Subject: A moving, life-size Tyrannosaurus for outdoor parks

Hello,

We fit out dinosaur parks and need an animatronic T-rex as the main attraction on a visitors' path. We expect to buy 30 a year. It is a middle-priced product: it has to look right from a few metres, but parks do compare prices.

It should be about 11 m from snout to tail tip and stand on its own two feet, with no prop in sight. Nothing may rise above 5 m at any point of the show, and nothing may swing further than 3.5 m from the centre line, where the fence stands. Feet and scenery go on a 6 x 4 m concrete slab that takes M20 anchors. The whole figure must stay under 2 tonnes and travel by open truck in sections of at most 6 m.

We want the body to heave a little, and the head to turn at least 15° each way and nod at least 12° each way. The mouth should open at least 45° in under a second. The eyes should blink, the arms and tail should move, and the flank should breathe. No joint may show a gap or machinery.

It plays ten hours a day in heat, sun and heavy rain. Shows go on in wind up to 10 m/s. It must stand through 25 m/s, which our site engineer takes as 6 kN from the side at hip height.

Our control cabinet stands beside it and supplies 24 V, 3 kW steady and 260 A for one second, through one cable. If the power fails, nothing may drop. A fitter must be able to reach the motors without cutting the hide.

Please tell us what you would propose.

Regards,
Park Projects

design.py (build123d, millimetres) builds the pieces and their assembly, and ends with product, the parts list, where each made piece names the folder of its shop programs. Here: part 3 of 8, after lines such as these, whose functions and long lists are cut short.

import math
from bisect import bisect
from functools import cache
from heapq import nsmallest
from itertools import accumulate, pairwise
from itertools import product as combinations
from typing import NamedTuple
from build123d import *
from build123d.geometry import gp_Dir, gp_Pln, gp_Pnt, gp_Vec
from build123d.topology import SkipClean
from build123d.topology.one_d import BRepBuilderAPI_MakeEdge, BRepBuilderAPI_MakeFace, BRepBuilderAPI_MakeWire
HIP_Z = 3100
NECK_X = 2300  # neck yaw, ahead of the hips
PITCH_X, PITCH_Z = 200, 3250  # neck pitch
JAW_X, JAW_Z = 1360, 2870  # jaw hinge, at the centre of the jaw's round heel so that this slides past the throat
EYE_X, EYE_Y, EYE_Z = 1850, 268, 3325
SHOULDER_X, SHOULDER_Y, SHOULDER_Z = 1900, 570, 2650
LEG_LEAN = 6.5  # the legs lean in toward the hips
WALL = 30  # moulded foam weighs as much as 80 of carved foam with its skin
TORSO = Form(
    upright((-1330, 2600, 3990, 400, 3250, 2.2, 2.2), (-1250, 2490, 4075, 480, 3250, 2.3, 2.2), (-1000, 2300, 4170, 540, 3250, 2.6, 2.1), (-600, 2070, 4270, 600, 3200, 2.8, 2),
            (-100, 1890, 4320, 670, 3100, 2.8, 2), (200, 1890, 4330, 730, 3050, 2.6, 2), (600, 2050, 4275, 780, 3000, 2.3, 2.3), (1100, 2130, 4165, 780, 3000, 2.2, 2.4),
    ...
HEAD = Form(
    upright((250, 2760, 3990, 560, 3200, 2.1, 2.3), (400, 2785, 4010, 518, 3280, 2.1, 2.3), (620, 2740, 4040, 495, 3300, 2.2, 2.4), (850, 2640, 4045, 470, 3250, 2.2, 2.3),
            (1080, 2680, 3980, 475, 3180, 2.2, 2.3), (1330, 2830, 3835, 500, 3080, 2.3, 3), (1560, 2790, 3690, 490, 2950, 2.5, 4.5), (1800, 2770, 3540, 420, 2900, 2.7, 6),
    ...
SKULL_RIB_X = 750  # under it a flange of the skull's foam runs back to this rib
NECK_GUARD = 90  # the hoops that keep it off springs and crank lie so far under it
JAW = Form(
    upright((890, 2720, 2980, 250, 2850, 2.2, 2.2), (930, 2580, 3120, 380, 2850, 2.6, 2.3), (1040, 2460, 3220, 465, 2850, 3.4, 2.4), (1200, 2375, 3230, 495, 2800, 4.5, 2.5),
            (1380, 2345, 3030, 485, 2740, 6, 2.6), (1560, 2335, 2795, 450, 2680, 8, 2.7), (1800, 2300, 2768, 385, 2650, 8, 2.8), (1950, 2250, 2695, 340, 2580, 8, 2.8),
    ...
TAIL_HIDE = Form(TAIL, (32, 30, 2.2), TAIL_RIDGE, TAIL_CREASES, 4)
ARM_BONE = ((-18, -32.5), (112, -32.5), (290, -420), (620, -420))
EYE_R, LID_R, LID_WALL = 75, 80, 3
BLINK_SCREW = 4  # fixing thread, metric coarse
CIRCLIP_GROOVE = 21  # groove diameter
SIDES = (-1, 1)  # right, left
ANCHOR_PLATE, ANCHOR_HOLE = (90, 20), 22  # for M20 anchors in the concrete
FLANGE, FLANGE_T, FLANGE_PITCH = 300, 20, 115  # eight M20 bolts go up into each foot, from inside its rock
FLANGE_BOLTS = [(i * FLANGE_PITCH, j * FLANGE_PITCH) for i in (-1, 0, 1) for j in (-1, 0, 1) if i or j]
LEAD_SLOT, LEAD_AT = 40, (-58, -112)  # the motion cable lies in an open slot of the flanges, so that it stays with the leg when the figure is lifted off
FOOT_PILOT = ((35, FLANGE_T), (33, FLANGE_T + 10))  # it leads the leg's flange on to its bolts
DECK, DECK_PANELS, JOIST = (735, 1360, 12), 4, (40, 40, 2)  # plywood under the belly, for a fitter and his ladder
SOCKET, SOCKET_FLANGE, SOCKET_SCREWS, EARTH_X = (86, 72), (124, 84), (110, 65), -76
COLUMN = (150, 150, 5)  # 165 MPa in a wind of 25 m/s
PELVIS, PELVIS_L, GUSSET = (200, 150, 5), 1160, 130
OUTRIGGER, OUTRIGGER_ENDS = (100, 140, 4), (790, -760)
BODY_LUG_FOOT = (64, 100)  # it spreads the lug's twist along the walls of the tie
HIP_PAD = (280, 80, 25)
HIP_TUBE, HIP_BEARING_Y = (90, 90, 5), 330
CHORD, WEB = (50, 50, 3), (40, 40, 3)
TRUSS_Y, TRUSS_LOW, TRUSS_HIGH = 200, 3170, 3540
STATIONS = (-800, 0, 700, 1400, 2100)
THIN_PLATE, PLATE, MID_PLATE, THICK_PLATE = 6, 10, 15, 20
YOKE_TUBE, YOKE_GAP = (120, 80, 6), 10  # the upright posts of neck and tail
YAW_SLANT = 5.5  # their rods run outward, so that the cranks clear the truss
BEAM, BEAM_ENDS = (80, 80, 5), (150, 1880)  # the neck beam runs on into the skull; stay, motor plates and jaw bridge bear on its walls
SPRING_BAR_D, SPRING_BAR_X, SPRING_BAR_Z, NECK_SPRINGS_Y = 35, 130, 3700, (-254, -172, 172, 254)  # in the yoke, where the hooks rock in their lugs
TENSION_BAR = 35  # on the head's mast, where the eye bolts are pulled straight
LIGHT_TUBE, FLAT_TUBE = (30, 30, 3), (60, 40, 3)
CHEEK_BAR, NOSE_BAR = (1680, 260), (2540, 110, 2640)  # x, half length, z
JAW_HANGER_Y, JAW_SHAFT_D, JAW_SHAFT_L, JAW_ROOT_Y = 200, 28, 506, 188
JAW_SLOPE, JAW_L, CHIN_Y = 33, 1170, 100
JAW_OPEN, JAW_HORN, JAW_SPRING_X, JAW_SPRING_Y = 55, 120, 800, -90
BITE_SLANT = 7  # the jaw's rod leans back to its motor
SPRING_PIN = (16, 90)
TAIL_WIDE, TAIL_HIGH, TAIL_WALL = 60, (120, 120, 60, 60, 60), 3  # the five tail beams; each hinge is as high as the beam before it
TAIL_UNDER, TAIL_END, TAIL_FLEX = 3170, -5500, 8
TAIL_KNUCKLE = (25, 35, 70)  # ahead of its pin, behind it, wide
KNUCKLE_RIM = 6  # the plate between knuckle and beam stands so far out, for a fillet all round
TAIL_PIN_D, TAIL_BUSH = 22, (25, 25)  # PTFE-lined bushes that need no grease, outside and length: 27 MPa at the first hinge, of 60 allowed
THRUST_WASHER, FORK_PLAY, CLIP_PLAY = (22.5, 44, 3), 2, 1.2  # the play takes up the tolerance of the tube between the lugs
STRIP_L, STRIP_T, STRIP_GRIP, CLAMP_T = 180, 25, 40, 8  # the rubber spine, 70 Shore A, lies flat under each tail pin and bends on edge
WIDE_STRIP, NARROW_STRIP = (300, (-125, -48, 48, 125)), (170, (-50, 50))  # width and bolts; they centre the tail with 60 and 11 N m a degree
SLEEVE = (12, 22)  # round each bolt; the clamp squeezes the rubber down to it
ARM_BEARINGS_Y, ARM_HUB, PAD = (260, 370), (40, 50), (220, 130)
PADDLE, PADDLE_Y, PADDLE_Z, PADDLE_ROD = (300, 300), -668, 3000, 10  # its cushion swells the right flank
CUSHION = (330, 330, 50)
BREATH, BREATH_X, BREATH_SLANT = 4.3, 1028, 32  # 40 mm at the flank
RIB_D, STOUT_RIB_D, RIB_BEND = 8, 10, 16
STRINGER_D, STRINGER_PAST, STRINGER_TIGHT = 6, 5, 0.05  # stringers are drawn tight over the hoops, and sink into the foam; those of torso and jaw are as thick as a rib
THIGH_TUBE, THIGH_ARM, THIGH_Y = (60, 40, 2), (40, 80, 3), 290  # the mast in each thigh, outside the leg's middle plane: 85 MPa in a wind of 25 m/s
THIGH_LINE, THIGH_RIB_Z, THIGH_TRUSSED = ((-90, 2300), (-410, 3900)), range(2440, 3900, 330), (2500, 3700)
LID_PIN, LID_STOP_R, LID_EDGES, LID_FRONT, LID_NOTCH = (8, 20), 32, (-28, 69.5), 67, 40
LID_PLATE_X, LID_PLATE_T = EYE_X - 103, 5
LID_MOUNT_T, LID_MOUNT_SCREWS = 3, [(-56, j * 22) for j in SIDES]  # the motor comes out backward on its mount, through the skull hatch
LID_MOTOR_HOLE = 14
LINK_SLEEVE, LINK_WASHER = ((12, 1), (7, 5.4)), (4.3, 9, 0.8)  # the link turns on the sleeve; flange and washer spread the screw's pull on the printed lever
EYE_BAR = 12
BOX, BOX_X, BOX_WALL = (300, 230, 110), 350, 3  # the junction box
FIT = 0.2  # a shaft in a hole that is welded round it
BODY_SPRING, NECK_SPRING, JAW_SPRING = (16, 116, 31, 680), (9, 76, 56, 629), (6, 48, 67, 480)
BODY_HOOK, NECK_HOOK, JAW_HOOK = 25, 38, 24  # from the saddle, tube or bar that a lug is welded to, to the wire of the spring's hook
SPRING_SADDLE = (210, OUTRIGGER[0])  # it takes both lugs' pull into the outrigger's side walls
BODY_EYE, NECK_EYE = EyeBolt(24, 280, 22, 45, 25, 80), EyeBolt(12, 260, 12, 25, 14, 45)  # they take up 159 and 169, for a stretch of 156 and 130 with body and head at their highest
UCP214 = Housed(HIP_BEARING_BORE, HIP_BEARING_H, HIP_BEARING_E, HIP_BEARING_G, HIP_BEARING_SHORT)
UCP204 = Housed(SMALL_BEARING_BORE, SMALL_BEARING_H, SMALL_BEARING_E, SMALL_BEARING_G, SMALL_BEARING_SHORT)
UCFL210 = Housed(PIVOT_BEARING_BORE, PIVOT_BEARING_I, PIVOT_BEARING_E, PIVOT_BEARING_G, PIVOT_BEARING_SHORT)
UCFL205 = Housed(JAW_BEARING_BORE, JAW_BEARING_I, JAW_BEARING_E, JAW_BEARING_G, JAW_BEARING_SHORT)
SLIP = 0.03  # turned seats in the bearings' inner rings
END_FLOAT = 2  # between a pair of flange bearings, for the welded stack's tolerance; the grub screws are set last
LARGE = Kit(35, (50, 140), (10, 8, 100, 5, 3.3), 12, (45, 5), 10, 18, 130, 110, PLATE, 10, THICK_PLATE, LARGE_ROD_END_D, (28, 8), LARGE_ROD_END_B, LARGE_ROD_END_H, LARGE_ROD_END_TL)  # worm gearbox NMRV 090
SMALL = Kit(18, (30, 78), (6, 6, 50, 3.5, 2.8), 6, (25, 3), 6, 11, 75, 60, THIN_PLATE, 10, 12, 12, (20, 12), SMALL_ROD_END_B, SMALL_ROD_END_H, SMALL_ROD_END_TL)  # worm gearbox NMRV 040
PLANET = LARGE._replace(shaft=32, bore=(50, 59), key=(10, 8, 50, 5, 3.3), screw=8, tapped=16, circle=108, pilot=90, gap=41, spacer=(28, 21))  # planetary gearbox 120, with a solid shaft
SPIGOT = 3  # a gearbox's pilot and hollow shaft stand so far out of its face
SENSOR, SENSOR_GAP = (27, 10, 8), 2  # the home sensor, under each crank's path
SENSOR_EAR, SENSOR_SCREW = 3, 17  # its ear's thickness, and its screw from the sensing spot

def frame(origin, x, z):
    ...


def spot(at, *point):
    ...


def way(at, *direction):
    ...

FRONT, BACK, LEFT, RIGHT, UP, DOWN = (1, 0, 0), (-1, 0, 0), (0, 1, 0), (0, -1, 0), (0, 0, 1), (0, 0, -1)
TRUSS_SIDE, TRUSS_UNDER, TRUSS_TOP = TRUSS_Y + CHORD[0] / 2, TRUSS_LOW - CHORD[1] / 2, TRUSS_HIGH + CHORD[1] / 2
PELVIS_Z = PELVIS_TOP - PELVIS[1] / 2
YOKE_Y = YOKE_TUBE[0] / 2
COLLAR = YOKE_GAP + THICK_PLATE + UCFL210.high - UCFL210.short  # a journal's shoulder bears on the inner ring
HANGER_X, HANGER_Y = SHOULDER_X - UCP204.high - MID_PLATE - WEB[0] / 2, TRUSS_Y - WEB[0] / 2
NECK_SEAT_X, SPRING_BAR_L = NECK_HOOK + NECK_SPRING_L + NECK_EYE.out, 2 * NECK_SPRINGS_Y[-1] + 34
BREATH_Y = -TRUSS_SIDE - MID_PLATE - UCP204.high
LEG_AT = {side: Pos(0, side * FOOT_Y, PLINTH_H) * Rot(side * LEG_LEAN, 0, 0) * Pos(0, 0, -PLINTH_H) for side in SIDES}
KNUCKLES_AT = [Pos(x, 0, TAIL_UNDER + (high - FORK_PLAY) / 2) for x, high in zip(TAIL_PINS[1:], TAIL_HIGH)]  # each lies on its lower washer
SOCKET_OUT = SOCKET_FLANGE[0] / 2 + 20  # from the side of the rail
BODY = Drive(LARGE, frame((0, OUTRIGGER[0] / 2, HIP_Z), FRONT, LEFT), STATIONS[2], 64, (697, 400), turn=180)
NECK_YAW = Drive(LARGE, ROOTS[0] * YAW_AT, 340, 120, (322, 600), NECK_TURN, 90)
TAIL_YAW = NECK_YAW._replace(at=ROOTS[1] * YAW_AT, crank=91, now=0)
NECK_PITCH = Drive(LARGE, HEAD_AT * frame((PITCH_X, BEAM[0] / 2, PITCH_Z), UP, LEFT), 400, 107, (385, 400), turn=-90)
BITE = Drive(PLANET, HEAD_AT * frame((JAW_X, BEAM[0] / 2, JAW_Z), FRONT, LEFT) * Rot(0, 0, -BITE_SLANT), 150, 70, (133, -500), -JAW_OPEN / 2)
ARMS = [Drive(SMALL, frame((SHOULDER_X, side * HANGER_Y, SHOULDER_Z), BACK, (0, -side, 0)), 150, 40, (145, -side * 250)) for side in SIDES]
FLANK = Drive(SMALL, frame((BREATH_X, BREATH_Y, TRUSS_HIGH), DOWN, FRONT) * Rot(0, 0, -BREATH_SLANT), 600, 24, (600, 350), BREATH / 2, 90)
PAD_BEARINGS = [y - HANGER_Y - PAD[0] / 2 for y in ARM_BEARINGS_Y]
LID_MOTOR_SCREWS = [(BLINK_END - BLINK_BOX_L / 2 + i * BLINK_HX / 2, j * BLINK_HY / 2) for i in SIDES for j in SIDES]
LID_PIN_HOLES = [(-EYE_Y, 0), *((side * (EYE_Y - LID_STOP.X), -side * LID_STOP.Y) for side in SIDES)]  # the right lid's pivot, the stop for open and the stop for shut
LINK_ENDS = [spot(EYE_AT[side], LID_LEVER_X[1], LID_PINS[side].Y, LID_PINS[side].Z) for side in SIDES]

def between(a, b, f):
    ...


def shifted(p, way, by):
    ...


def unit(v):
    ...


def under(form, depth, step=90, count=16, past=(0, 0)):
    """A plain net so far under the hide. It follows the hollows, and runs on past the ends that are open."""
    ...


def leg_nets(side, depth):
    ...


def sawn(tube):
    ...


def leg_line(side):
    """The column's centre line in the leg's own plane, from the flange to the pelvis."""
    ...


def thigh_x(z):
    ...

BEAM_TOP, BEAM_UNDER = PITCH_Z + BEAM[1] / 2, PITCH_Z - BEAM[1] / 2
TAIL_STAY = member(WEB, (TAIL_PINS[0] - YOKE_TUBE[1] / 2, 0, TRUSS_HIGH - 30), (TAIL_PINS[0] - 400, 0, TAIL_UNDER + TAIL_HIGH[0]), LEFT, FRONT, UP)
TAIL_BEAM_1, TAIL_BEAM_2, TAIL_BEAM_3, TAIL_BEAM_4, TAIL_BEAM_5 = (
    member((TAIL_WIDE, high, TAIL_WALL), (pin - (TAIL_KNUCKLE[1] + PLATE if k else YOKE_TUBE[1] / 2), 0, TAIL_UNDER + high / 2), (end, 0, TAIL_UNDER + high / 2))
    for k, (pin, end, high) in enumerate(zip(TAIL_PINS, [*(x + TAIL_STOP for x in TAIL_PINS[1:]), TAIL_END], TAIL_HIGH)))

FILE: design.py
def make_tail_beam_2():
    return sawn(TAIL_BEAM_2)


def make_tail_beam_3():
    return sawn(TAIL_BEAM_3)


def make_tail_beam_4():
    return sawn(TAIL_BEAM_4)


def make_tail_beam_5():
    return sawn(TAIL_BEAM_5)


def make_tail_stay():
    return sawn(TAIL_STAY)


# ---- Plates. Each is cut flat on z = 0; tapped holes are drawn at the thread's size.
def plate(thick, outline, *holes, windows=()):
    """An outline of x, y and a corner's radius; each set of holes is a diameter and its places; windows are outlines too."""
    with BuildPart() as part:
        for corners, mode in ((outline, Mode.ADD), *((window, Mode.SUBTRACT) for window in windows)):
            with BuildSketch() as sketch:
                Polygon(*(c[:2] for c in corners), align=None)
                for x, y, radius in (c for c in corners if len(c) > 2):
                    fillet(sketch.vertices().sort_by_distance((x, y, 0))[0], radius)
            extrude(amount=thick, dir=UP, mode=mode)
        for d, *places in holes:
            with Locations(*places):
                Hole(d / 2)
    return part.part


def oblong(wide, high, radius=6, x=0, y=0):
    return [(x + i * wide / 2, y + j * high / 2, radius) for i, j in ((-1, -1), (1, -1), (1, 1), (-1, 1))]


def corners_of(wide, high, x=0, y=0):
    return [c[:2] for c in oblong(wide, high, 0, x, y)]


def turned(outline, angle):
    return [(*tuple(Vector(x, y).rotate(Axis.Z, angle))[:2], *rest) for x, y, *rest in outline]


def motor_screws(kit):
    return corners_of(kit.circle / math.sqrt(2), kit.circle / math.sqrt(2))


def motor_plate(drive, outline, *windows):
    """The gearbox's spigot and four screws, about the origin, and the home sensor's screw."""
    kit = drive.kit
    sensor = [] if kit is PLANET else [(3, tuple(spot(drive.plate_at.inverse() * drive.sensor_at, SENSOR_SCREW, 0))[:2])]
    return plate(kit.plate, outline, (kit.pilot + 0.5, (0, 0)), (kit.screw + 1, *motor_screws(kit)), *sensor, windows=windows)


def arm_outline(length, root, tip):
    """A lever along x with rounded ends."""
    return [(-root, -root, 0.8 * root), (length + tip, -tip, 0.8 * tip), (length + tip, tip, 0.8 * tip), (-root, root, 0.8 * root)]


def make_anchor_plate():
    return plate(ANCHOR_PLATE[1], oblong(ANCHOR_PLATE[0], ANCHOR_PLATE[0]), (ANCHOR_HOLE, (0, 0)))


def make_deck_panel():
    """Exterior plywood, with a gap to the next panel for it to swell."""
    return plate(DECK[2], oblong(DECK[0] - 4, DECK[1]))


def flange(bolt_hole):
    first, *others = oblong(FLANGE, FLANGE, 20)
    x, y, r = *LEAD_AT, LEAD_SLOT / 2
    slot = [(x - r, -FLANGE / 2, 4), (x - r, y + r, r - 1), (x + r, y + r, r - 1), (x + r, -FLANGE / 2, 4)]
    return plate(FLANGE_T, [first, *slot, *others], (bolt_hole, *FLANGE_BOLTS), (FOOT_PILOT[0][0] + FIT, (0, 0)))


def make_foot_plate():
    return flange(22)


def make_leg_flange():
    return flange(20)


def make_socket_bracket():
    wide = SOCKET_OUT - EARTH_X + 16
    return plate(THIN_PLATE, oblong(wide, 96, 4, x=SOCKET_OUT - wide / 2), (4, *corners_of(*SOCKET_SCREWS)), (6, (EARTH_X, 0)), windows=[oblong(SOCKET[0] + 1, SOCKET[1] + 1)])


def make_pelvis_cap():
    return plate(PLATE, oblong(PELVIS[0] - 6, PELVIS[1] - 6), (10, (0, -55)))


def make_pelvis_gusset():
    return plate(PLATE, [(0, 0), (-GUSSET, 0), (-GUSSET, -12), (GUSSET * math.tan(math.radians(LEG_LEAN)) - 12, -GUSSET), (GUSSET * math.tan(math.radians(LEG_LEAN)), -GUSSET)])


def make_hip_pad():
    return plate(HIP_PAD[2], oblong(*HIP_PAD[:2], 10), (20, (-UCP214.bolts / 2, 0), (UCP214.bolts / 2, 0)))


def make_body_motor_plate():
    top = PELVIS_Z + 30 - HIP_Z + BODY.rod
    return motor_plate(BODY, [(-85, -top, 6), (85, -top, 6), (85, 85, 30), (-85, 85, 30)])


def make_spring_saddle():
    return plate(PLATE, oblong(*SPRING_SADDLE))


def make_outrigger_cap():
    return plate(THIN_PLATE, oblong(OUTRIGGER[0] - 3, OUTRIGGER[1] - 3, 4), (10, (0, -55)))


def lug(sizes, hook, thick, bar=0):
    """A spring's hook bears at the origin and pulls along x. The lug stands on a tube, or is threaded on a bar."""
    wire, outer = sizes[:2]
    wide, hole, tip = outer - 2 * wire - 3, wire + 4, 2 * wire
    back = hook + wide / 2 if bar else hook
    return plate(thick, oblong(back + tip, wide, wire if bar else 4, (tip - back) / 2), (hole, ((wire - hole) / 2 + 0.5, 0)), *([(bar + FIT, (-hook, 0))] if bar else []))


def make_body_spring_lug():
    return lug(BODY_SPRING, BODY_HOOK, PLATE)


def make_spring_bridge():
    return plate(THICK_PLATE, oblong(54, 164), (BODY_EYE.d + 1, (0, 0)))


def make_neck_spring_lug():
    return lug(NECK_SPRING, NECK_HOOK, THIN_PLATE, SPRING_BAR_D)


def make_jaw_spring_lug():
    return lug(JAW_SPRING, JAW_HOOK, THIN_PLATE, SPRING_PIN[0])


def make_hip_cheek():
    top = TRUSS_LOW + 15 - HIP_Z
    return plate(PLATE, [(-55, -55, 10), (55, -55, 10), (130, top, 6), (-130, top, 6)], (30 + FIT, (0, 0)))


def make_bearing_shelf():
    """The journal slides in through the slot; the flange bearing then closes it."""
    back, slot = STATIONS[-1] - NECK_X - 40, UCFL210.bore / 2 + 8
    side = [(-115, -45, 40), (back, -TRUSS_SIDE + 56, 8), (back, -TRUSS_SIDE + 8, 8), (back + 70, -TRUSS_SIDE + 8, 20), (-30, -105, 40), (40, -95, 25), (40, -slot, 4), (-slot, -slot, slot - 1)]
    return plate(THICK_PLATE, side + [(x, -y, r) for x, y, r in side[::-1]], (16, (0, -UCFL210.bolts / 2), (0, UCFL210.bolts / 2)))


def make_yaw_motor_plate():
    middle = -NECK_YAW.plate_at.position.Y
    outline = [(middle - TRUSS_SIDE + 8, -75, 6), (80, -75, 30), (80, 75, 30), (middle - TRUSS_SIDE + 8, 75, 6)]
    return motor_plate(NECK_YAW, turned(outline, YAW_SLANT), *(turned(oblong(135, 80, 25, x=middle + j * 85), YAW_SLANT) for j in SIDES))


def make_body_lug_foot():
    return plate(PLATE, oblong(*BODY_LUG_FOOT))


def make_body_lug():
    top = TRUSS_UNDER - PLATE - HIP_Z
    return plate(LARGE.crank, [(-26, -top), (26, -top), (26, 26, 22), (-26, 26, 22)], (LARGE.pin_hole, (0, 0)))


def make_lifting_eye():
    """The slings pass through the seam of the back, which is closed on site."""
    return plate(MID_PLATE, [(-55, 0), (55, 0), (36, 85, 30), (-36, 85, 30)], (32, (0, 48)))


def make_box_tray():
    return plate(BOX_WALL, oblong(BOX[0] + 20, 2 * TRUSS_SIDE - 16), (4.5, *BOX_FEET))


def make_bearing_pad():
    return plate(MID_PLATE, oblong(*PAD), (10, *((x, j * UCP204.bolts / 2) for x in PAD_BEARINGS for j in SIDES)))


def make_arm_motor_plate():
    reach = HANGER_X + 12 - SHOULDER_X + ARMS[0].motor[0]
    return motor_plate(ARMS[0], [(-reach, -48, 4), (48, -48, 15), (48, 48, 15), (-reach, 48, 4)])


def make_flank_motor_plate():
    _, y, z = FLANK.plate_at.position
    top = TRUSS_UNDER - z
    outline = [(-50, -50, 20), (50, -50, 20), (TRUSS_SIDE - y, top - 20), (TRUSS_SIDE - y, top), (-TRUSS_SIDE - y, top), (-50, 50, 40)]
    window = [(75, 50, 15), (TRUSS_SIDE - y - 150, top - 50, 15), (-TRUSS_SIDE - y + 30, top - 50, 15)]
    return motor_plate(FLANK, turned(outline, 90 + BREATH_SLANT), turned(window, 90 + BREATH_SLANT))


def make_yaw_lever():
    """It also closes the foot of the pivot post."""
    x, y, tip = YOKE_Y, YOKE_TUBE[1] / 2, NECK_YAW.lever + 25
    foot = turned([(x, y), (-x, y, 6), (-x, -y, 6), (x, -y)], YAW_SLANT)
    return plate(THICK_PLATE, [*foot, (tip, -22, 18), (tip, 22, 18)], (30 + FIT, (0, 0)), (LARGE.pin_hole, (NECK_YAW.lever, 0)))


def make_post_cap():
    return plate(PLATE, oblong(YOKE_TUBE[1], YOKE_TUBE[0]), (30 + FIT, (0, 0)))


def make_yoke_cheek():
    """About the pitch axis, x up and y forward. It carries the pitch bearing, the rod's pin and the spring bar."""
    slot, post, top = UCFL210.bore / 2 + 8, -PITCH_X - 20, SPRING_BAR_Z - PITCH_Z
    outline = [(-70, post, 8), (-70, -100, 30), (-105, -45, 20), (-105, 45, 20), (-slot, 45, 4), (-slot, -slot, slot - 1), (slot, -slot, slot - 1), (slot, 45, 4), (105, 45, 60),
               (NECK_PITCH.lever + 20, 28, 25), (top + 35, -50, 25), (top + 35, -102, 25), (285, -90, 15), (285, post, 8)]
    return plate(THICK_PLATE, outline, (16, (-UCFL210.bolts / 2, 0), (UCFL210.bolts / 2, 0)), (LARGE.pin_hole, (NECK_PITCH.lever, 0)), (SPRING_BAR_D + FIT, (top, SPRING_BAR_X - PITCH_X)),
                 windows=[[(-25, -150, 15), (245, -150, 15), (245, -55, 20), (330, -25, 8), (330, -5, 8), (135, -5, 20)]])


def make_trunnion_pad():
    return plate(PLATE - END_FLOAT, oblong(90, 70), (30 + FIT, (0, 0)))


def make_pitch_motor_plate():
    return motor_plate(NECK_PITCH, [(-NECK_PITCH.motor[0] - 30, -90, 6), (75, -75, 30), (75, 75, 30), (-NECK_PITCH.motor[0] - 30, 90, 6)])


def make_jaw_motor_plate():
    foot = BITE.plate_at.position.Z - PITCH_Z + 30
    return motor_plate(BITE, turned([(-70, -70, 25), (70, -70, 25), (70, foot, 6), (-70, foot, 6)], BITE_SLANT))


def make_beam_cap():
    return plate(THIN_PLATE, oblong(*BEAM[:2], 4), (10, (0, 0)))


def make_jaw_hanger():
    slot, top = UCFL205.bore / 2 + 7, BEAM_UNDER - JAW_Z
    side = [(-35, top, 6), (-68, 25, 30), (-68, -28, 12), (-slot, -28, 3), (-slot, slot, slot - 1)]
    window = [(-38, 55, 12), (38, 55, 12), (14, top - 70, 10), (-14, top - 70, 10)]
    return plate(MID_PLATE, side + [(-x, y, r) for x, y, r in side[::-1]], (14, (-UCFL205.bolts / 2, 0), (UCFL205.bolts / 2, 0)), windows=[window])


def make_jaw_cap():
    return plate(THIN_PLATE, oblong(WEB[0] + 4, WEB[1] + 4), (JAW_SHAFT_D + FIT, (0, 0)))


def root_window(angle):
    return [turned(oblong(WEB[0] + 2 * FIT, WEB[1] + 2 * FIT, 4, FIT, FIT), angle)]


def make_jaw_lever():
    return plate(LARGE.crank, arm_outline(BITE.lever, 48, 24), (LARGE.pin_hole, (BITE.lever, 0)), windows=root_window(JAW_SLOPE + BITE_SLANT - BITE.now))


def make_jaw_horn():
    return plate(PLATE, arm_outline(JAW_HORN, 42, 18), windows=root_window(JAW_SLOPE))


def make_lid_plate():
    """The heads of the motor's four screws stand in its holes, and locate the mount."""
    heads, screws = ([(EYE_Y + x, y) for x, y in places] for places in (LID_MOTOR_SCREWS, LID_MOUNT_SCREWS))
    return plate(LID_PLATE_T, [(-EYE_Y - 24, BEAM_TOP - EYE_Z, 6), (EYE_Y + 24, BEAM_TOP - EYE_Z, 6), (EYE_Y + 24, 30, 6), (-EYE_Y - 24, 30, 6)], (LID_MOTOR_HOLE, (EYE_Y, 0)), (7.5, *heads),
                 (BLINK_SCREW, *screws), (LID_PIN[0] + FIT, *LID_PIN_HOLES))


def make_blink_mount():
    return plate(LID_MOUNT_T, oblong(86, 58, x=-21), (LID_MOTOR_HOLE, (0, 0)), (4.5, *LID_MOTOR_SCREWS, *LID_MOUNT_SCREWS))


def make_eye_stand():
    high = EYE_Z - EYE_BAR / 2 - BEAM_TOP
    return plate(THIN_PLATE, [(-32, 0), (32, 0), (32, high), (-32, high)])


def make_lid_link():
    length = (LINK_ENDS[1] - LINK_ENDS[0]).length
    return plate(5, arm_outline(length, 9, 9), (LINK_SLEEVE[1][0] + 0.2, (0, 0), (length, 0)))


def make_tail_lug():
    half_width = TAIL_WIDE / 2 - 5
    return plate(PLATE, [(-26, -half_width, 22), (110, -half_width, 5), (110, half_width, 5), (-26, half_width, 22)], (TAIL_PIN_D, (0, 0)))


def make_cross_packer():
    return plate(PLATE, oblong(STRIP_GRIP - 10, TAIL_WIDE - 10, 3))


def strip_bar(strip, thick, hole):
    """Across one end of a rubber strip: the tapped cross of the segment, or the clamp under it."""
    return plate(thick, oblong(STRIP_GRIP, strip[0]), (hole, *((0, y) for y in strip[1])))


def spine_strip(strip):
    return plate(STRIP_T, oblong(STRIP_L, strip[0]), (SLEEVE[0] - 0.5, *((j * (STRIP_L - STRIP_GRIP) / 2, y) for j in SIDES for y in strip[1])))


def make_wide_tail_cross():
    return strip_bar(WIDE_STRIP, PLATE, 8)


def make_wide_strip_clamp():
    return strip_bar(WIDE_STRIP, CLAMP_T, 9)


def make_wide_spine_strip():
    return spine_strip(WIDE_STRIP)


def make_narrow_tail_cross():
    return strip_bar(NARROW_STRIP, PLATE, 8)


def make_narrow_strip_clamp():
    return strip_bar(NARROW_STRIP, CLAMP_T, 9)


def make_narrow_spine_strip():
    return spine_strip(NARROW_STRIP)


def make_arm_lever():
    return plate(SMALL.crank, arm_outline(ARMS[0].lever, 26, 19), (UCP204.bore + FIT, (0, 0)), (SMALL.pin, (ARMS[0].lever, 0)))


def make_flank_lever():
    """Its shoe stands upright against the paddle's top and bottom bars."""
    out, down, half_high = PADDLE_Y + PADDLE_ROD / 2 - BREATH_Y, PADDLE_Z - TRUSS_HIGH, PADDLE[1] / 2 + 8
    shoe = [(out + 25, down - half_high), (out, down - half_high), (out, down + half_high), (out + 25, down + half_high), (out + 45, down + 30, 10)]
    outline = [(-26, -26, 20), (-26, 26, 20), (FLANK.lever + 20, 26, 40), *turned(shoe, 90 + BREATH_SLANT - FLANK.now), (FLANK.lever - 20, -26, 20)]
    return plate(SMALL.crank, outline, (UCP204.bore + FIT, (0, 0)), (SMALL.pin, (FLANK.lever, 0)))


def crank(drive):
    """It is welded on both sides to its shaft, or to the jaw's hub."""
    kit = drive.kit
    hole = kit.bore[0] if kit is PLANET else kit.shaft
    return plate(kit.crank, arm_outline(drive.crank, hole / 2 + kit.crank, kit.pin / 2 + 13), (hole + FIT, (0, 0)), (kit.pin_hole, (drive.crank, 0)))


def crank_place(drive):
    return drive.crank_at * Pos(0, 0, -drive.kit.crank)


def make_body_crank():
    return crank(BODY)


def make_yaw_crank():
    return crank(NECK_YAW)


def make_pitch_crank():
    return crank(NECK_PITCH)


def make_tail_crank():
    return crank(TAIL_YAW)


def make_jaw_crank():
    return crank(BITE)


def make_arm_crank():
    return crank(ARMS[0])


def make_flank_crank():
    return crank(FLANK)


# ---- Turned pieces and bars
ON_END = (Align.CENTER, Align.CENTER, Align.MIN)
HANGING = (Align.CENTER, Align.CENTER, Align.MAX)
LEAD_IN = 1
JOURNAL = ((30, 8), (60, COLLAR), (UCFL210.bore - SLIP, 56))  # steps of diameter and length; the first is the spigot that is welded in
HIP_JOURNAL = ((30, 8), (80, HIP_BEARING_Y - UCP214.short - TRUSS_SIDE - PLATE), (UCP214.bore - SLIP, 80))
JAW_SEAT = (UCFL205.bore - SLIP, JAW_SHAFT_L / 2 - JAW_HANGER_Y - MID_PLATE - UCFL205.high + UCFL205.short + END_FLOAT / 2)
JAW_SHAFT = (JAW_SEAT, (JAW_SHAFT_D, JAW_SHAFT_L - 2 * JAW_SEAT[1]), JAW_SEAT)
JAW_HUB = PLANET._replace(shaft=PLANET.shaft + 0.04)  # bored F7 after welding, so that it slides on the gearbox's k6 shaft
ARM_SHAFT_L = SHOULDER_Y + ARM_HUB[1] / 2 - HANGER_Y + SMALL.face  # bright bar h9, up to 0.05 under size, like the flank's; it is preheated for its lever's weld
FLANK_SHAFT_L = 260
CROSS_HOLE = 8.1
END_THREAD = 1.75  # diameters deep, in a crank shaft
PIN_SPIGOT, PIN_SCREW, PIN_WASHER = 12, 10, (10.5, 30, 2.5)  # of the large crank pins


def stepped(steps, bore=0, edge=LEAD_IN):
    with BuildPart() as part:
        for (d, length), z in zip(steps, accumulate((s[1] for s in steps), initial=0)):
            with Locations((0, 0, z)):
                Cylinder(d / 2, length, align=ON_END)
        if edge:
            rims = part.edges().filter_by(GeomType.CIRCLE).sort_by(Axis.Z)
            chamfer([rims[0], rims[-1]], edge)
        if bore:
            Hole(bore / 2)
    return part.part


def make_pivot_journal():
    return stepped(JOURNAL)


def make_hip_journal():
    return stepped(HIP_JOURNAL)


def make_foot_pilot():
    return stepped(FOOT_PILOT, edge=3 * LEAD_IN)


def make_jaw_shaft():
    return stepped(JAW_SHAFT)


def make_arm_shaft():
    with BuildPart() as shaft:
        add(stepped([(UCP204.bore, ARM_SHAFT_L)]))
        with Locations(Location((0, 0, ARM_SHAFT_L - ARM_HUB[1] / 2), (0, 90, 0))):
            Hole(CROSS_HOLE / 2)  # the cross bolt carries the arm's torque
    return shaft.part


def make_flank_shaft():
    return stepped([(UCP204.bore, FLANK_SHAFT_L)])


def crank_shaft_steps(kit):
    """From the crank's outer face. It ends 2 short in the hollow shaft, so that the end screw draws its collar tight."""
    return (kit.shaft, kit.crank), (kit.washer[0], kit.plate + kit.gap - SPIGOT), (kit.shaft - SLIP, kit.bore[1] - 2)


def crank_pin_steps(kit):
    """Spigot, collar and plain seat. It is welded on both sides of the plate; the seat is short of the ball, so that the end screw clamps it.
    The body's rod bends it with 100 MPa at work, and with 200 MPa at the motor's peak."""
    return (kit.pin, PIN_SPIGOT), kit.spacer, (kit.pin - SLIP, kit.ball - 0.5)


def crank_pin(kit):
    steps = crank_pin_steps(kit)
    with BuildPart() as pin:
        add(stepped(steps))
        with Locations((0, 0, sum(length for _, length in steps))):
            Hole(PIN_SCREW / 2, END_THREAD * PIN_SCREW)
    return pin.part


def key_middle(kit):
    """From the crank's outer face."""
    return (kit.bore[1] + 1) / 2 if kit is PLANET else kit.face - SPIGOT + 6 + kit.key[2] / 2


def key_seat(kit):
    """On a shaft that runs along z from the crank's outer face."""
    return frame((kit.shaft / 2 - kit.key[3], 0, key_middle(kit)), UP, FRONT)


def shaft_place(drive):
    """The key lies opposite the crank's pin."""
    return drive.crank_at * Rot(0, 180, 0)


def hollow_place(drive):
    return shaft_place(drive) * Pos(0, 0, drive.kit.face - SPIGOT)


def keyed(kit, shaft, end):
    """A shaft with its key seat, and the end screw's thread at the height end."""
    with BuildPart() as part:
        add(shaft)
        with Locations((0, 0, end)):
            Hole(kit.end_screw / 2, END_THREAD * kit.end_screw)
        with BuildSketch(Plane(key_seat(kit))):
            SlotOverall(kit.key[2], kit.key[0])
        extrude(amount=kit.shaft, mode=Mode.SUBTRACT)
    return part.part


def crank_shaft(kit):
    steps = crank_shaft_steps(kit)
    return keyed(kit, stepped(steps), sum(length for _, length in steps))


def make_large_crank_shaft():
    return crank_shaft(LARGE)


def make_small_crank_shaft():
    return crank_shaft(SMALL)


def keyed_bore(kit):
    with BuildPart() as part:
        Cylinder(kit.bore[0] / 2, kit.bore[1], align=ON_END)
        Hole(kit.shaft / 2)
        Box(kit.shaft / 2 + kit.key[4], kit.key[0], 3 * kit.bore[1], align=(Align.MIN, Align.CENTER, Align.CENTER), mode=Mode.SUBTRACT)
    return part.part

def make_jaw_hub():
    with BuildPart() as hub:
        add(keyed_bore(JAW_HUB))
        with Locations((0, 0, JAW_HUB.bore[1])):
            CounterSinkHole(JAW_HUB.shaft / 2, JAW_HUB.shaft / 2 + LEAD_IN, counter_sink_angle=90)
    return hub.part


def tail_pin_steps(high):
    return (28, 5), (TAIL_PIN_D - 2 * SLIP, high + 2 * PLATE + 7)


def clip_groove(high):
    """DIN 471: diameter, width, place."""
    return CIRCLIP_GROOVE, 1.3, 5 + high + 2 * PLATE + CLIP_PLAY


def tail_pin(high):
    d, wide, z = clip_groove(high)
    with BuildPart() as pin:
        add(stepped(tail_pin_steps(high)))
        with BuildSketch(Plane.XY.offset(z)):
            Circle(d)
            Circle(d / 2, mode=Mode.SUBTRACT)
        extrude(amount=wide, mode=Mode.SUBTRACT)
    return pin.part


def make_high_tail_pin():
    return tail_pin(TAIL_HIGH[0])


def make_low_tail_pin():
    return tail_pin(TAIL_HIGH[-1])


def make_tail_bush():
    return stepped([TAIL_BUSH], TAIL_PIN_D, LEAD_IN / 2)


def make_thrust_washer():
    return washer(*THRUST_WASHER)


def make_large_crank_pin():
    return crank_pin(LARGE)


def make_jaw_crank_pin():
    return crank_pin(PLANET)


def make_small_spacer():
    return stepped([SMALL.spacer], SMALL.pin + 0.25)


def make_strip_sleeve():
    return stepped([SLEEVE], 8.4, LEAD_IN / 2)


def make_link_sleeve():
    return stepped(LINK_SLEEVE, LINK_WASHER[0], 0.2)


def make_large_end_washer():
    return washer(LARGE.end_screw + 0.5, *LARGE.washer)


def make_small_end_washer():
    return washer(SMALL.end_screw + 0.5, *SMALL.washer)


def make_flank_cushion():
    with BuildPart() as cushion:
        Box(*CUSHION, align=ON_END)
    return cushion.part


def make_lid_pin():
    return stepped([LID_PIN], edge=LEAD_IN / 2)


def make_spring_bar():
    return stepped([(SPRING_BAR_D, SPRING_BAR_L)], edge=0)


def make_tension_bar():
    with BuildPart() as bar:
        Box(TENSION_BAR, SPRING_BAR_L, TENSION_BAR)
        with Locations(*((0, y) for y in NECK_SPRINGS_Y)):
            Hole((NECK_EYE.d + 1) / 2)
    return bar.part


def make_spring_peg():
    return stepped([SPRING_PIN], edge=0)


def make_sensor_post():
    """It lifts the jaw's home sensor to its crank."""
    with BuildPart() as post:
        Box(20, SENSOR[1], PLANET.gap - SENSOR_GAP - SENSOR[2], align=HANGING)
        Hole(1.5, 6)
    return post.part


def make_eye_bar():
    with BuildPart() as bar:
        Box(EYE_BAR, EYE_BAR, 2 * (EYE_Y - EYE_R + 25))
    return bar.part


def knuckle_high(fork):
    return fork - 2 * THRUST_WASHER[2] - FORK_PLAY


def knuckle_faces():
    """Below and above each knuckle, with z into its bore."""
    return [at * frame((0, 0, j * knuckle_high(high) / 2), FRONT, (0, 0, -j)) for at, high in zip(KNUCKLES_AT, TAIL_HIGH) for j in SIDES]


def tail_knuckle(high):
    ahead, behind, wide = TAIL_KNUCKLE
    with BuildPart() as knuckle:
        with Locations(((ahead - behind) / 2, 0)):
            Box(ahead + behind, wide, knuckle_high(high))
        Hole(TAIL_BUSH[0] / 2)
    return knuckle.part


def knuckle_plate(high):
    """It closes the beam behind a knuckle, so that both flanges are welded. The origin lies at the beam's underside."""
    return plate(PLATE, oblong(TAIL_KNUCKLE[2] + 2 * KNUCKLE_RIM, high + 2 * KNUCKLE_RIM, y=high / 2))


def make_high_tail_knuckle():
    return tail_knuckle(TAIL_HIGH[0])


def make_high_knuckle_plate():
    return knuckle_plate(TAIL_HIGH[0])


def make_low_tail_knuckle():
    return tail_knuckle(TAIL_HIGH[-1])


def make_low_knuckle_plate():
    return knuckle_plate(TAIL_HIGH[-1])


def make_arm_hub():
    with BuildPart() as hub:
        Box(ARM_HUB[0], ARM_HUB[1], ARM_HUB[0])
        with Locations(Rot(0, 90, 0)):
            Hole(CROSS_HOLE / 2)
        with Locations(Rot(90, 0, 0)):
            Hole((UCP204.bore + 0.1) / 2)
    return hub.part


# ---- Bent bars. A hoop is two ribs, whose legs are welded to the sides of the frame.
class Bent(NamedTuple):
    """A bar bent in the plane z = 0, and where it lies."""

    corners: list
    at: Location
    d: float = RIB_D
    radius: float = RIB_BEND
    wall: float = 0


def bent(bar):
    with BuildPart() as part:
        with BuildLine() as line:
            FilletPolyline(*bar.corners, radius=bar.radius)
        with BuildSketch(Plane((*bar.corners[0], 0), x_dir=UP, z_dir=Vector(bar.corners[1]) - Vector(bar.corners[0]))):
            Circle(bar.d / 2)
            if bar.wall:
                Circle(bar.d / 2 - bar.wall, mode=Mode.SUBTRACT)
        sweep(path=line.wire())
    return part.part


def centre_line(bar):
    """The straights and arcs of a bent bar, where it lies."""
    corners = [Vector(corner) for corner in bar.corners]
    last, edges = corners[0], []
    for a, b, c in zip(corners, corners[1:], corners[2:]):
        start, end = (b + (p - b).normalized() * (bar.radius * math.tan(math.radians((b - a).get_angle(c - b)) / 2)) for p in (a, c))
        last, edges = end, [*edges, Edge.make_line(last, start), Edge.make_tangent_arc(start, b - a, end)]
    return Compound([*edges, Edge.make_line(last, corners[-1])]).move(bar.at)


def eased(corners):
    """The corners that are worth a bend: 4 degrees or more, and two bend radii and a diameter between them."""
    out = list(corners[:2])
    for p, q in pairwise(corners[2:-1]):
        if math.dist(out[-1], p) > 2 * RIB_BEND + RIB_D and math.sumprod(unit(shifted(p, out[-1], -1)), unit(shifted(q, p, -1))) < math.cos(math.radians(4)):
            out.append(p)
    return out + list(corners[-2:])


def stand_off(corners, end, rise, d):
    """From one end of a rib out to its bow, where a short foot lies along it for the weld."""
    start, out = Vector(corners[end]), Vector(0, 1).rotate(Axis.Z, rise)
    side = next((Vector(a), Vector(b)) for a, b in pairwise(corners[1:-1]) if out.cross(Vector(a) - start).Z * out.cross(Vector(b) - start).Z <= 0)
    a, b = sorted(side, key=lambda p: (p - start).length)
    along = (b - a).normalized()
    inward = (start - a - along * along.dot(start - a)).normalized()
    return [tuple(round(v, 1) for v in (a + b) / 2 + inward * (d + 0.7) + along * (j * 2.25 * d))[:2] for j in SIDES]


def lining_bar(net, x, z, d):
    """The bar that lines the arch of a net nearest to x, z, from edge to edge."""
    rung = lambda row: unit(shifted(row[-1], row[0], -1))
    row = min(net[1:-1], key=lambda row: abs((x - row[0][0]) * rung(row)[2] - (z - row[0][2]) * rung(row)[0]) + math.dist(between(row[0], row[-1], 0.5), (x, 0, z)) / 10)
    top = tuple(round(v) for v in row[0])
    flat = [(math.sumprod(shifted(p, top, -1), rung(row)), p[1]) for p in row]
    inset = d / 2 - 1  # it beds 1 into the foam
    flat = [(inset, 0), *(shifted(p, unit((b[1] - a[1], a[0] - b[0])), inset) for a, p, b in zip(flat, flat[1:], flat[2:])), (flat[-1][0] - inset, 0)]
    return Bent(flat, frame(top, rung(row), Vector(rung(row)).cross(Vector(LEFT))), d, 2 * d)


def rib(net, x, z, beside, span=10, rises=(), d=RIB_D):
    """The rib under the arch of a net that lies nearest to x, z. Its legs lie so far beside the middle plane, and end span apart.
    On a large rib their ends turn outward as stand-offs, which rise by the given angles."""
    bar = lining_bar(net, x, z, d)
    flat = bar.corners
    first, last = (between(a, b, (beside - a[1]) / (b[1] - a[1])) for a, b in pairwise(flat) if (a[1] > beside) != (b[1] > beside))
    bow = [p for p in flat if p[1] > beside and min(math.dist(p, first), math.dist(p, last)) > 9 * d]
    middle = spot(bar.at.inverse(), x, 0, z).X
    corners = [(round(u), round(y)) for u, y in ((middle - span / 2, beside), first, *bow, last, (middle + span / 2, beside))]
    corners = eased(corners)
    upper, lower, *_ = *(stand_off(corners, end, rise, d) for end, rise in zip((0, -1), rises)), [], []
    return bar._replace(corners=[*upper[::-1], *corners, *lower])


def hoop(net, x, z, first=0, last=16):
    """Half a hoop, or a part of it, counted in sixteenths from the top. It hangs on the stringers, where a rib's legs would be in the way."""
    bar = lining_bar(net, x, z, RIB_D)
    corners = [(round(u), max(round(y), RIB_D)) for u, y in bar.corners[first:last + 1]]
    return bar._replace(corners=eased([corners[0], *corners, corners[-1]])[1:-1])


def back_rib(x):
    """A quarter of a hoop over the hips, where the pelvis passes the flank. Both its ends are welded to the top chord."""
    bar = rib(under(TORSO, WALL), x, TRUSS_HIGH, TRUSS_SIDE + STOUT_RIB_D / 2, d=STOUT_RIB_D)
    level = bar.corners[0][0] + 1.5 * STOUT_RIB_D
    flank = next(between(a, b, (level - a[0]) / (b[0] - a[0])) for a, b in pairwise(bar.corners) if a[0] < level <= b[0])
    return bar._replace(corners=[bar.corners[0], *(p for p in bar.corners if p[0] < level - 4 * RIB_BEND), (level, round(flank[1])), (level, TRUSS_SIDE)])


def belly_rib(x):
    """It hangs from the bottom chord; its foot turns in to the middle, and carries the belly between the legs."""
    bar = rib(under(TORSO, WALL), x, TRUSS_LOW, TRUSS_SIDE + STOUT_RIB_D / 2, -70, d=STOUT_RIB_D)
    foot = [(round(u), max(round(y), RIB_D)) for u, y in lining_bar(under(TORSO, WALL), x, TRUSS_LOW, STOUT_RIB_D).corners[-2:]]
    return bar._replace(corners=[*bar.corners[:-3:-1], *foot])


def stringer(bars, axis, angle, d=STRINGER_D):
    """A bar laid lengthwise over ribs and hoops. Its plane leans by the angle from upright, about an axis of x, z and slope."""
    x, z, slope = axis
    at, crossings = Pos(x, 0, z) * Rot(0, slope, 0) * Rot(90 - angle, 0, 0), []
    for bar in bars:
        corners = map(Plane(at.inverse() * bar.at).from_local_coords, bar.corners)
        crossing = max((a + (b - a) * (a.Z / (a.Z - b.Z)) for a, b in pairwise(corners) if a.Z * b.Z <= 0), key=lambda p: p.Y)
        crossings.append(((crossing.X, crossing.Y + d), centre_line(bar), (d + bar.d) / 2 - STRINGER_TIGHT))
    points, hoops, gaps = zip(*sorted(crossings, key=lambda c: c[0]))

    def through(p):
        first, last = (shifted(end, unit(shifted(end, inner, -1)), STRINGER_PAST) for end, inner in (p[:2], p[:-3:-1]))
        return Bent([first, *p[1:-1], last], at, d, 2 * d)

    for _ in range(6):  # each bend is eased until the bar just touches its hoop
        line = centre_line(through(points))
        points = [(u, v + gap - line.distance_to(hoop)) for (u, v), hoop, gap in zip(points, hoops, gaps)]
    return through(points)


def both_ribs(bar, at=Location()):
    return [at * bar.at, at * bar.at * Rot(180, 0, 0)]


def both_stringers(bar, at=Location()):
    along, (x, y, z) = way(bar.at, *FRONT), way(bar.at, *LEFT)
    return [at * bar.at, at * frame(bar.at.position, along, along.cross(Vector(x, -y, z)))]


def leg_rib(side, outer, member_number, fraction):
    x, z = between(*leg_line(side)[member_number:member_number + 2], fraction)
    bar = rib(leg_nets(side, WALL)[0 if outer else 1], x, z, (COLUMN[0] + RIB_D) / 2)
    return bar._replace(at=both_ribs(bar, LEG_AT[side])[(side > 0) != outer])


def thigh_rib(side, z):
    """Its legs lie on the mast, and its stand-off makes a truss of each half."""
    bar = rib(leg_nets(side, WALL)[0], thigh_x(z), z, THIGH_Y + (THIGH_TUBE[1] + STOUT_RIB_D) / 2, rises=[0] if THIGH_TRUSSED[0] < z < THIGH_TRUSSED[1] else [], d=STOUT_RIB_D)
    return bar._replace(at=both_ribs(bar, LEG_AT[side])[side < 0])


def tail_tip_rod():
    """From the top of the last beam on under the ridge, down to the drooping tip."""
    level = TAIL_UNDER + TAIL_HIGH[-1] + STOUT_RIB_D / 2
    ridge = [(round(row[0][0]), round(row[0][2] - STOUT_RIB_D / 2)) for row in under(TAIL_HIDE, WALL)[::-1]]
    ridge = [p for p in ridge if p[0] < TAIL_END and p[1] < level - RIB_BEND]
    return Bent(eased([(TAIL_END + 100, level), (TAIL_END - 130, level), *ridge]), Rot(90, 0, 0), STOUT_RIB_D, 2 * STOUT_RIB_D)


def ridge_z(x):
    return PITCH_Z + (NOSE_BAR[2] - PITCH_Z) * (x - BEAM_ENDS[1]) / (NOSE_BAR[0] - 20 - BEAM_ENDS[1])


def sloping_rib(net, x, height, beside):
    x = min((row[0][0] for row in net), key=lambda v: abs(v - x))
    return rib(net, x, height(x), beside)


TORSO_RIBS = [rib(under(TORSO, WALL), x, (TRUSS_LOW + TRUSS_HIGH) / 2, TRUSS_SIDE + STOUT_RIB_D / 2, 280, (20, -35), STOUT_RIB_D) for x in (-620, 620, 840, 1330, 1480)]
HEAD_RIBS = [*(rib(under(HEAD, WALL), x, PITCH_Z - 10, (BEAM[0] + d) / 2, rises=[0], d=d) for x, d in ((SKULL_RIB_X, STOUT_RIB_D), (1620, RIB_D))),
             *(sloping_rib(under(HEAD, WALL), x, ridge_z, (WEB[0] + RIB_D) / 2) for x in (2040, 2220, 2400)),
             rib(under(HEAD, NECK_GUARD), 330, PITCH_Z - 10, (BEAM[0] + STOUT_RIB_D) / 2, rises=[0], d=STOUT_RIB_D)]
JAW_RIBS = [sloping_rib(under(JAW, WALL, 110), x, lambda x: JAW_Z - (x - JAW_X) * math.tan(math.radians(JAW_SLOPE)), (LIGHT_TUBE[0] + RIB_D) / 2) for x in (1750, 1930, 2240)]
TAIL_RIB_X = ((-1320, -1500, -1680, -1860), (-2350, -2600, -2820), (-3330, -3560, -3780), (-4230, -4420), (-5020, -5200, -5370))
TAIL_RIBS = [rib(under(TAIL_HIDE, WALL), x, TAIL_UNDER + TAIL_HIGH[k] / 2 - 5, (TAIL_WIDE + RIB_D) / 2, rises=[] if k else [0]) for k, stations in enumerate(TAIL_RIB_X) for x in stations]
LEG_RIB_AT = {-1: ((0, 0.5), (1, 0.15), (1, 0.42), (1, 0.7)), 1: ((0, 0.35), (1, 0.18), (1, 0.37), (1, 0.56))}  # which column, and how far along it
LEG_RIBS = [leg_rib(side, outer, *at) for side in SIDES for at in LEG_RIB_AT[side] for outer in (True, False)]
THIGH_RIBS = {side: [*(leg_rib(side, True, 1, f) for f in knee), *(thigh_rib(side, z) for z in THIGH_RIB_Z)] for side, knee in ((-1, [0.93]), (1, [0.75, 0.92]))}
HIP_RIBS = [*(back_rib(x) for x in (-330, -80, 290)), belly_rib(200)]
TORSO_HOOPS = [hoop(under(TORSO, WALL), x, HIP_Z, *part) for x, *part in ((-860,), (1680,), (2020, 0, 8), (2100, 12, 16))]
HEAD_HOOPS = [*(hoop(under(HEAD, NECK_GUARD), 520, PITCH_Z, *part) for part in ((0, 6), (8, 14))), *(hoop(under(HEAD, WALL), x, PITCH_Z, *part) for x, *part in ((1010, 0, 6), (1210, 0, 6), (2620,)))]
JAW_HOOPS = [hoop(under(JAW, WALL, 110), x, JAW_Z, *part) for x, *part in ((1200, 7, 16), (1480, 6, 16), (2500, 6, 16))]
TORSO_AXIS, NECK_AXIS, SNOUT_AXIS, JAW_AXIS = (0, 3300, 3), (0, PITCH_Z, 0), (1620, 3200, 33), (1750, 2540, 22)
BACK_BARS, FLANK_BARS = [*TORSO_RIBS, *TORSO_HOOPS[:3]], [*TORSO_RIBS[1:], TORSO_HOOPS[1]]
TORSO_STRINGERS = [stringer(bars, TORSO_AXIS, angle, RIB_D) for bars, angle in (([*BACK_BARS, *HIP_RIBS[:3]], 21), ([*BACK_BARS, *HIP_RIBS[:3]], 50), (BACK_BARS, 78), (FLANK_BARS, 130),
                                                                               ([*TORSO_RIBS, *TORSO_HOOPS[:2], TORSO_HOOPS[3]], 163))]
NECK_BARS = [HEAD_RIBS[0], HEAD_RIBS[5], HEAD_HOOPS[0]]
HEAD_STRINGERS = [stringer([*NECK_BARS, *HEAD_HOOPS[2:4], HEAD_RIBS[1]], NECK_AXIS, 19), stringer([*NECK_BARS, *HEAD_HOOPS[2:4]], NECK_AXIS, 38),
                  stringer([*NECK_BARS[:2], HEAD_HOOPS[1]], NECK_AXIS, 135), stringer([*HEAD_RIBS[2:5], HEAD_HOOPS[4]], SNOUT_AXIS, 30), stringer([*HEAD_RIBS[2:5], HEAD_HOOPS[4]], SNOUT_AXIS, 100)]
JAW_STRINGERS = [stringer([*JAW_RIBS, *JAW_HOOPS], JAW_AXIS, angle, RIB_D) for angle in (105, 148)]
TAIL_BARS = [TAIL_RIBS[first:last] for first, last in pairwise(accumulate(map(len, TAIL_RIB_X), initial=0))]
TAIL_STRINGERS = [stringer(TAIL_BARS[k], (0, TAIL_UNDER + TAIL_HIGH[k], 0), angle) for k, angle in ((0, 42), (0, 138), (1, 80), (2, 95))]
TAIL_TIP_ROD = tail_tip_rod()
ARM_TUBE = Bent(ARM_BONE, Rot(90, 0, 0), 25, 60, 3)
FLANK_PADDLE = Bent([(PADDLE[0] / 2, PADDLE_ROD), *(corners_of(*PADDLE)[k] for k in (2, 3, 0, 1)), (PADDLE[0] / 2, -PADDLE_ROD)],
                    frame((BREATH_X + SMALL.face - SMALL.crank / 2, PADDLE_Y, PADDLE_Z), FRONT, RIGHT), PADDLE_ROD, 60)


def make_torso_rib_1():
    return bent(TORSO_RIBS[0])


def make_torso_rib_2():
    return bent(TORSO_RIBS[1])


def make_torso_rib_3():
    return bent(TORSO_RIBS[2])


def make_torso_rib_4():
    return bent(TORSO_RIBS[3])


def make_torso_rib_5():
    return bent(TORSO_RIBS[4])


def make_hip_rib_1():
    return bent(HIP_RIBS[0])


def make_hip_rib_2():
    return bent(HIP_RIBS[1])


def make_hip_rib_3():
    return bent(HIP_RIBS[2])


def make_hip_rib_4():
    return bent(HIP_RIBS[3])


def make_torso_hoop_1():
    return bent(TORSO_HOOPS[0])


def make_torso_hoop_2():
    return bent(TORSO_HOOPS[1])


def make_torso_hoop_3():
    return bent(TORSO_HOOPS[2])


def make_torso_hoop_4():
    return bent(TORSO_HOOPS[3])


def make_torso_stringer_1():
    return bent(TORSO_STRINGERS[0])


def make_torso_stringer_2():
    return bent(TORSO_STRINGERS[1])


def make_torso_stringer_3():
    return bent(TORSO_STRINGERS[2])


def make_torso_stringer_4():
    return bent(TORSO_STRINGERS[3])


def make_torso_stringer_5():
    return bent(TORSO_STRINGERS[4])


def make_head_rib_1():
    return bent(HEAD_RIBS[0])


def make_head_rib_2():
    return bent(HEAD_RIBS[1])


def make_head_rib_3():
    return bent(HEAD_RIBS[2])


def make_head_rib_4():
    return bent(HEAD_RIBS[3])


def make_head_rib_5():
    return bent(HEAD_RIBS[4])


def make_head_rib_6():
    return bent(HEAD_RIBS[5])


def make_head_hoop_1():
    return bent(HEAD_HOOPS[0])


def make_head_hoop_2():
    return bent(HEAD_HOOPS[1])


def make_head_hoop_3():
    return bent(HEAD_HOOPS[2])


def make_head_hoop_4():
    return bent(HEAD_HOOPS[3])


def make_head_hoop_5():
    return bent(HEAD_HOOPS[4])


def make_head_stringer_1():
    return bent(HEAD_STRINGERS[0])


def make_head_stringer_2():
    return bent(HEAD_STRINGERS[1])


def make_head_stringer_3():
    return bent(HEAD_STRINGERS[2])


def make_head_stringer_4():
    return bent(HEAD_STRINGERS[3])


def make_head_stringer_5():
    return bent(HEAD_STRINGERS[4])


def make_jaw_rib_1():
    return bent(JAW_RIBS[0])


def make_jaw_rib_2():
    return bent(JAW_RIBS[1])


def make_jaw_rib_3():
    return bent(JAW_RIBS[2])


def make_jaw_hoop_1():
    return bent(JAW_HOOPS[0])


def make_jaw_hoop_2():
    return bent(JAW_HOOPS[1])


def make_jaw_hoop_3():
    return bent(JAW_HOOPS[2])


def make_jaw_stringer_1():
    return bent(JAW_STRINGERS[0])


def make_jaw_stringer_2():
    return bent(JAW_STRINGERS[1])


def make_tail_rib_1():
    return bent(TAIL_RIBS[0])


def make_tail_rib_2():
    return bent(TAIL_RIBS[1])


def make_tail_rib_3():
    return bent(TAIL_RIBS[2])


def make_tail_rib_4():
    return bent(TAIL_RIBS[3])


def make_tail_rib_5():
    return bent(TAIL_RIBS[4])


def make_tail_rib_6():
    return bent(TAIL_RIBS[5])


def make_tail_rib_7():
    return bent(TAIL_RIBS[6])


def make_tail_rib_8():
    return bent(TAIL_RIBS[7])


def make_tail_rib_9():
    return bent(TAIL_RIBS[8])


def make_tail_rib_10():
    return bent(TAIL_RIBS[9])


def make_tail_rib_11():
    return bent(TAIL_RIBS[10])


def make_tail_rib_12():
    return bent(TAIL_RIBS[11])


def make_tail_rib_13():
    return bent(TAIL_RIBS[12])


def make_tail_rib_14():
    return bent(TAIL_RIBS[13])


def make_tail_rib_15():
    return bent(TAIL_RIBS[14])


def make_tail_stringer_1():
    return bent(TAIL_STRINGERS[0])


def make_tail_stringer_2():
    return bent(TAIL_STRINGERS[1])


def make_tail_stringer_3():
    return bent(TAIL_STRINGERS[2])


def make_tail_stringer_4():
    return bent(TAIL_STRINGERS[3])


def make_tail_tip_rod():
    return bent(TAIL_TIP_ROD)


def make_right_leg_rib_1():
    return bent(LEG_RIBS[0])


def make_right_leg_rib_2():
    return bent(LEG_RIBS[1])


def make_right_leg_rib_3():
    return bent(LEG_RIBS[2])


def make_right_leg_rib_4():
    return bent(LEG_RIBS[3])


def make_right_leg_rib_5():
    return bent(LEG_RIBS[4])


def make_right_leg_rib_6():
    return bent(LEG_RIBS[5])


def make_right_leg_rib_7():
    return bent(LEG_RIBS[6])


def make_right_leg_rib_8():
    return bent(LEG_RIBS[7])


def make_left_leg_rib_1():
    return bent(LEG_RIBS[8])


def make_left_leg_rib_2():
    return bent(LEG_RIBS[9])


def make_left_leg_rib_3():
    return bent(LEG_RIBS[10])


def make_left_leg_rib_4():
    return bent(LEG_RIBS[11])


def make_left_leg_rib_5():
    return bent(LEG_RIBS[12])


def make_left_leg_rib_6():
    return bent(LEG_RIBS[13])


def make_left_leg_rib_7():
    return bent(LEG_RIBS[14])


def make_left_leg_rib_8():
    return bent(LEG_RIBS[15])


def make_right_thigh_rib_1():
    return bent(THIGH_RIBS[-1][0])


def make_right_thigh_rib_2():
    return bent(THIGH_RIBS[-1][1])


def make_right_thigh_rib_3():
    return bent(THIGH_RIBS[-1][2])


def make_right_thigh_rib_4():
    return bent(THIGH_RIBS[-1][3])


def make_right_thigh_rib_5():
    return bent(THIGH_RIBS[-1][4])


def make_right_thigh_rib_6():
    return bent(THIGH_RIBS[-1][5])


def make_left_thigh_rib_1():
    return bent(THIGH_RIBS[1][0])


def make_left_thigh_rib_2():
    return bent(THIGH_RIBS[1][1])


def make_left_thigh_rib_3():
    return bent(THIGH_RIBS[1][2])


def make_left_thigh_rib_4():
    return bent(THIGH_RIBS[1][3])


def make_left_thigh_rib_5():
    return bent(THIGH_RIBS[1][4])


def make_left_thigh_rib_6():
    return bent(THIGH_RIBS[1][5])


def make_left_thigh_rib_7():
    return bent(THIGH_RIBS[1][6])


def make_arm_tube():
    return bent(ARM_TUBE)
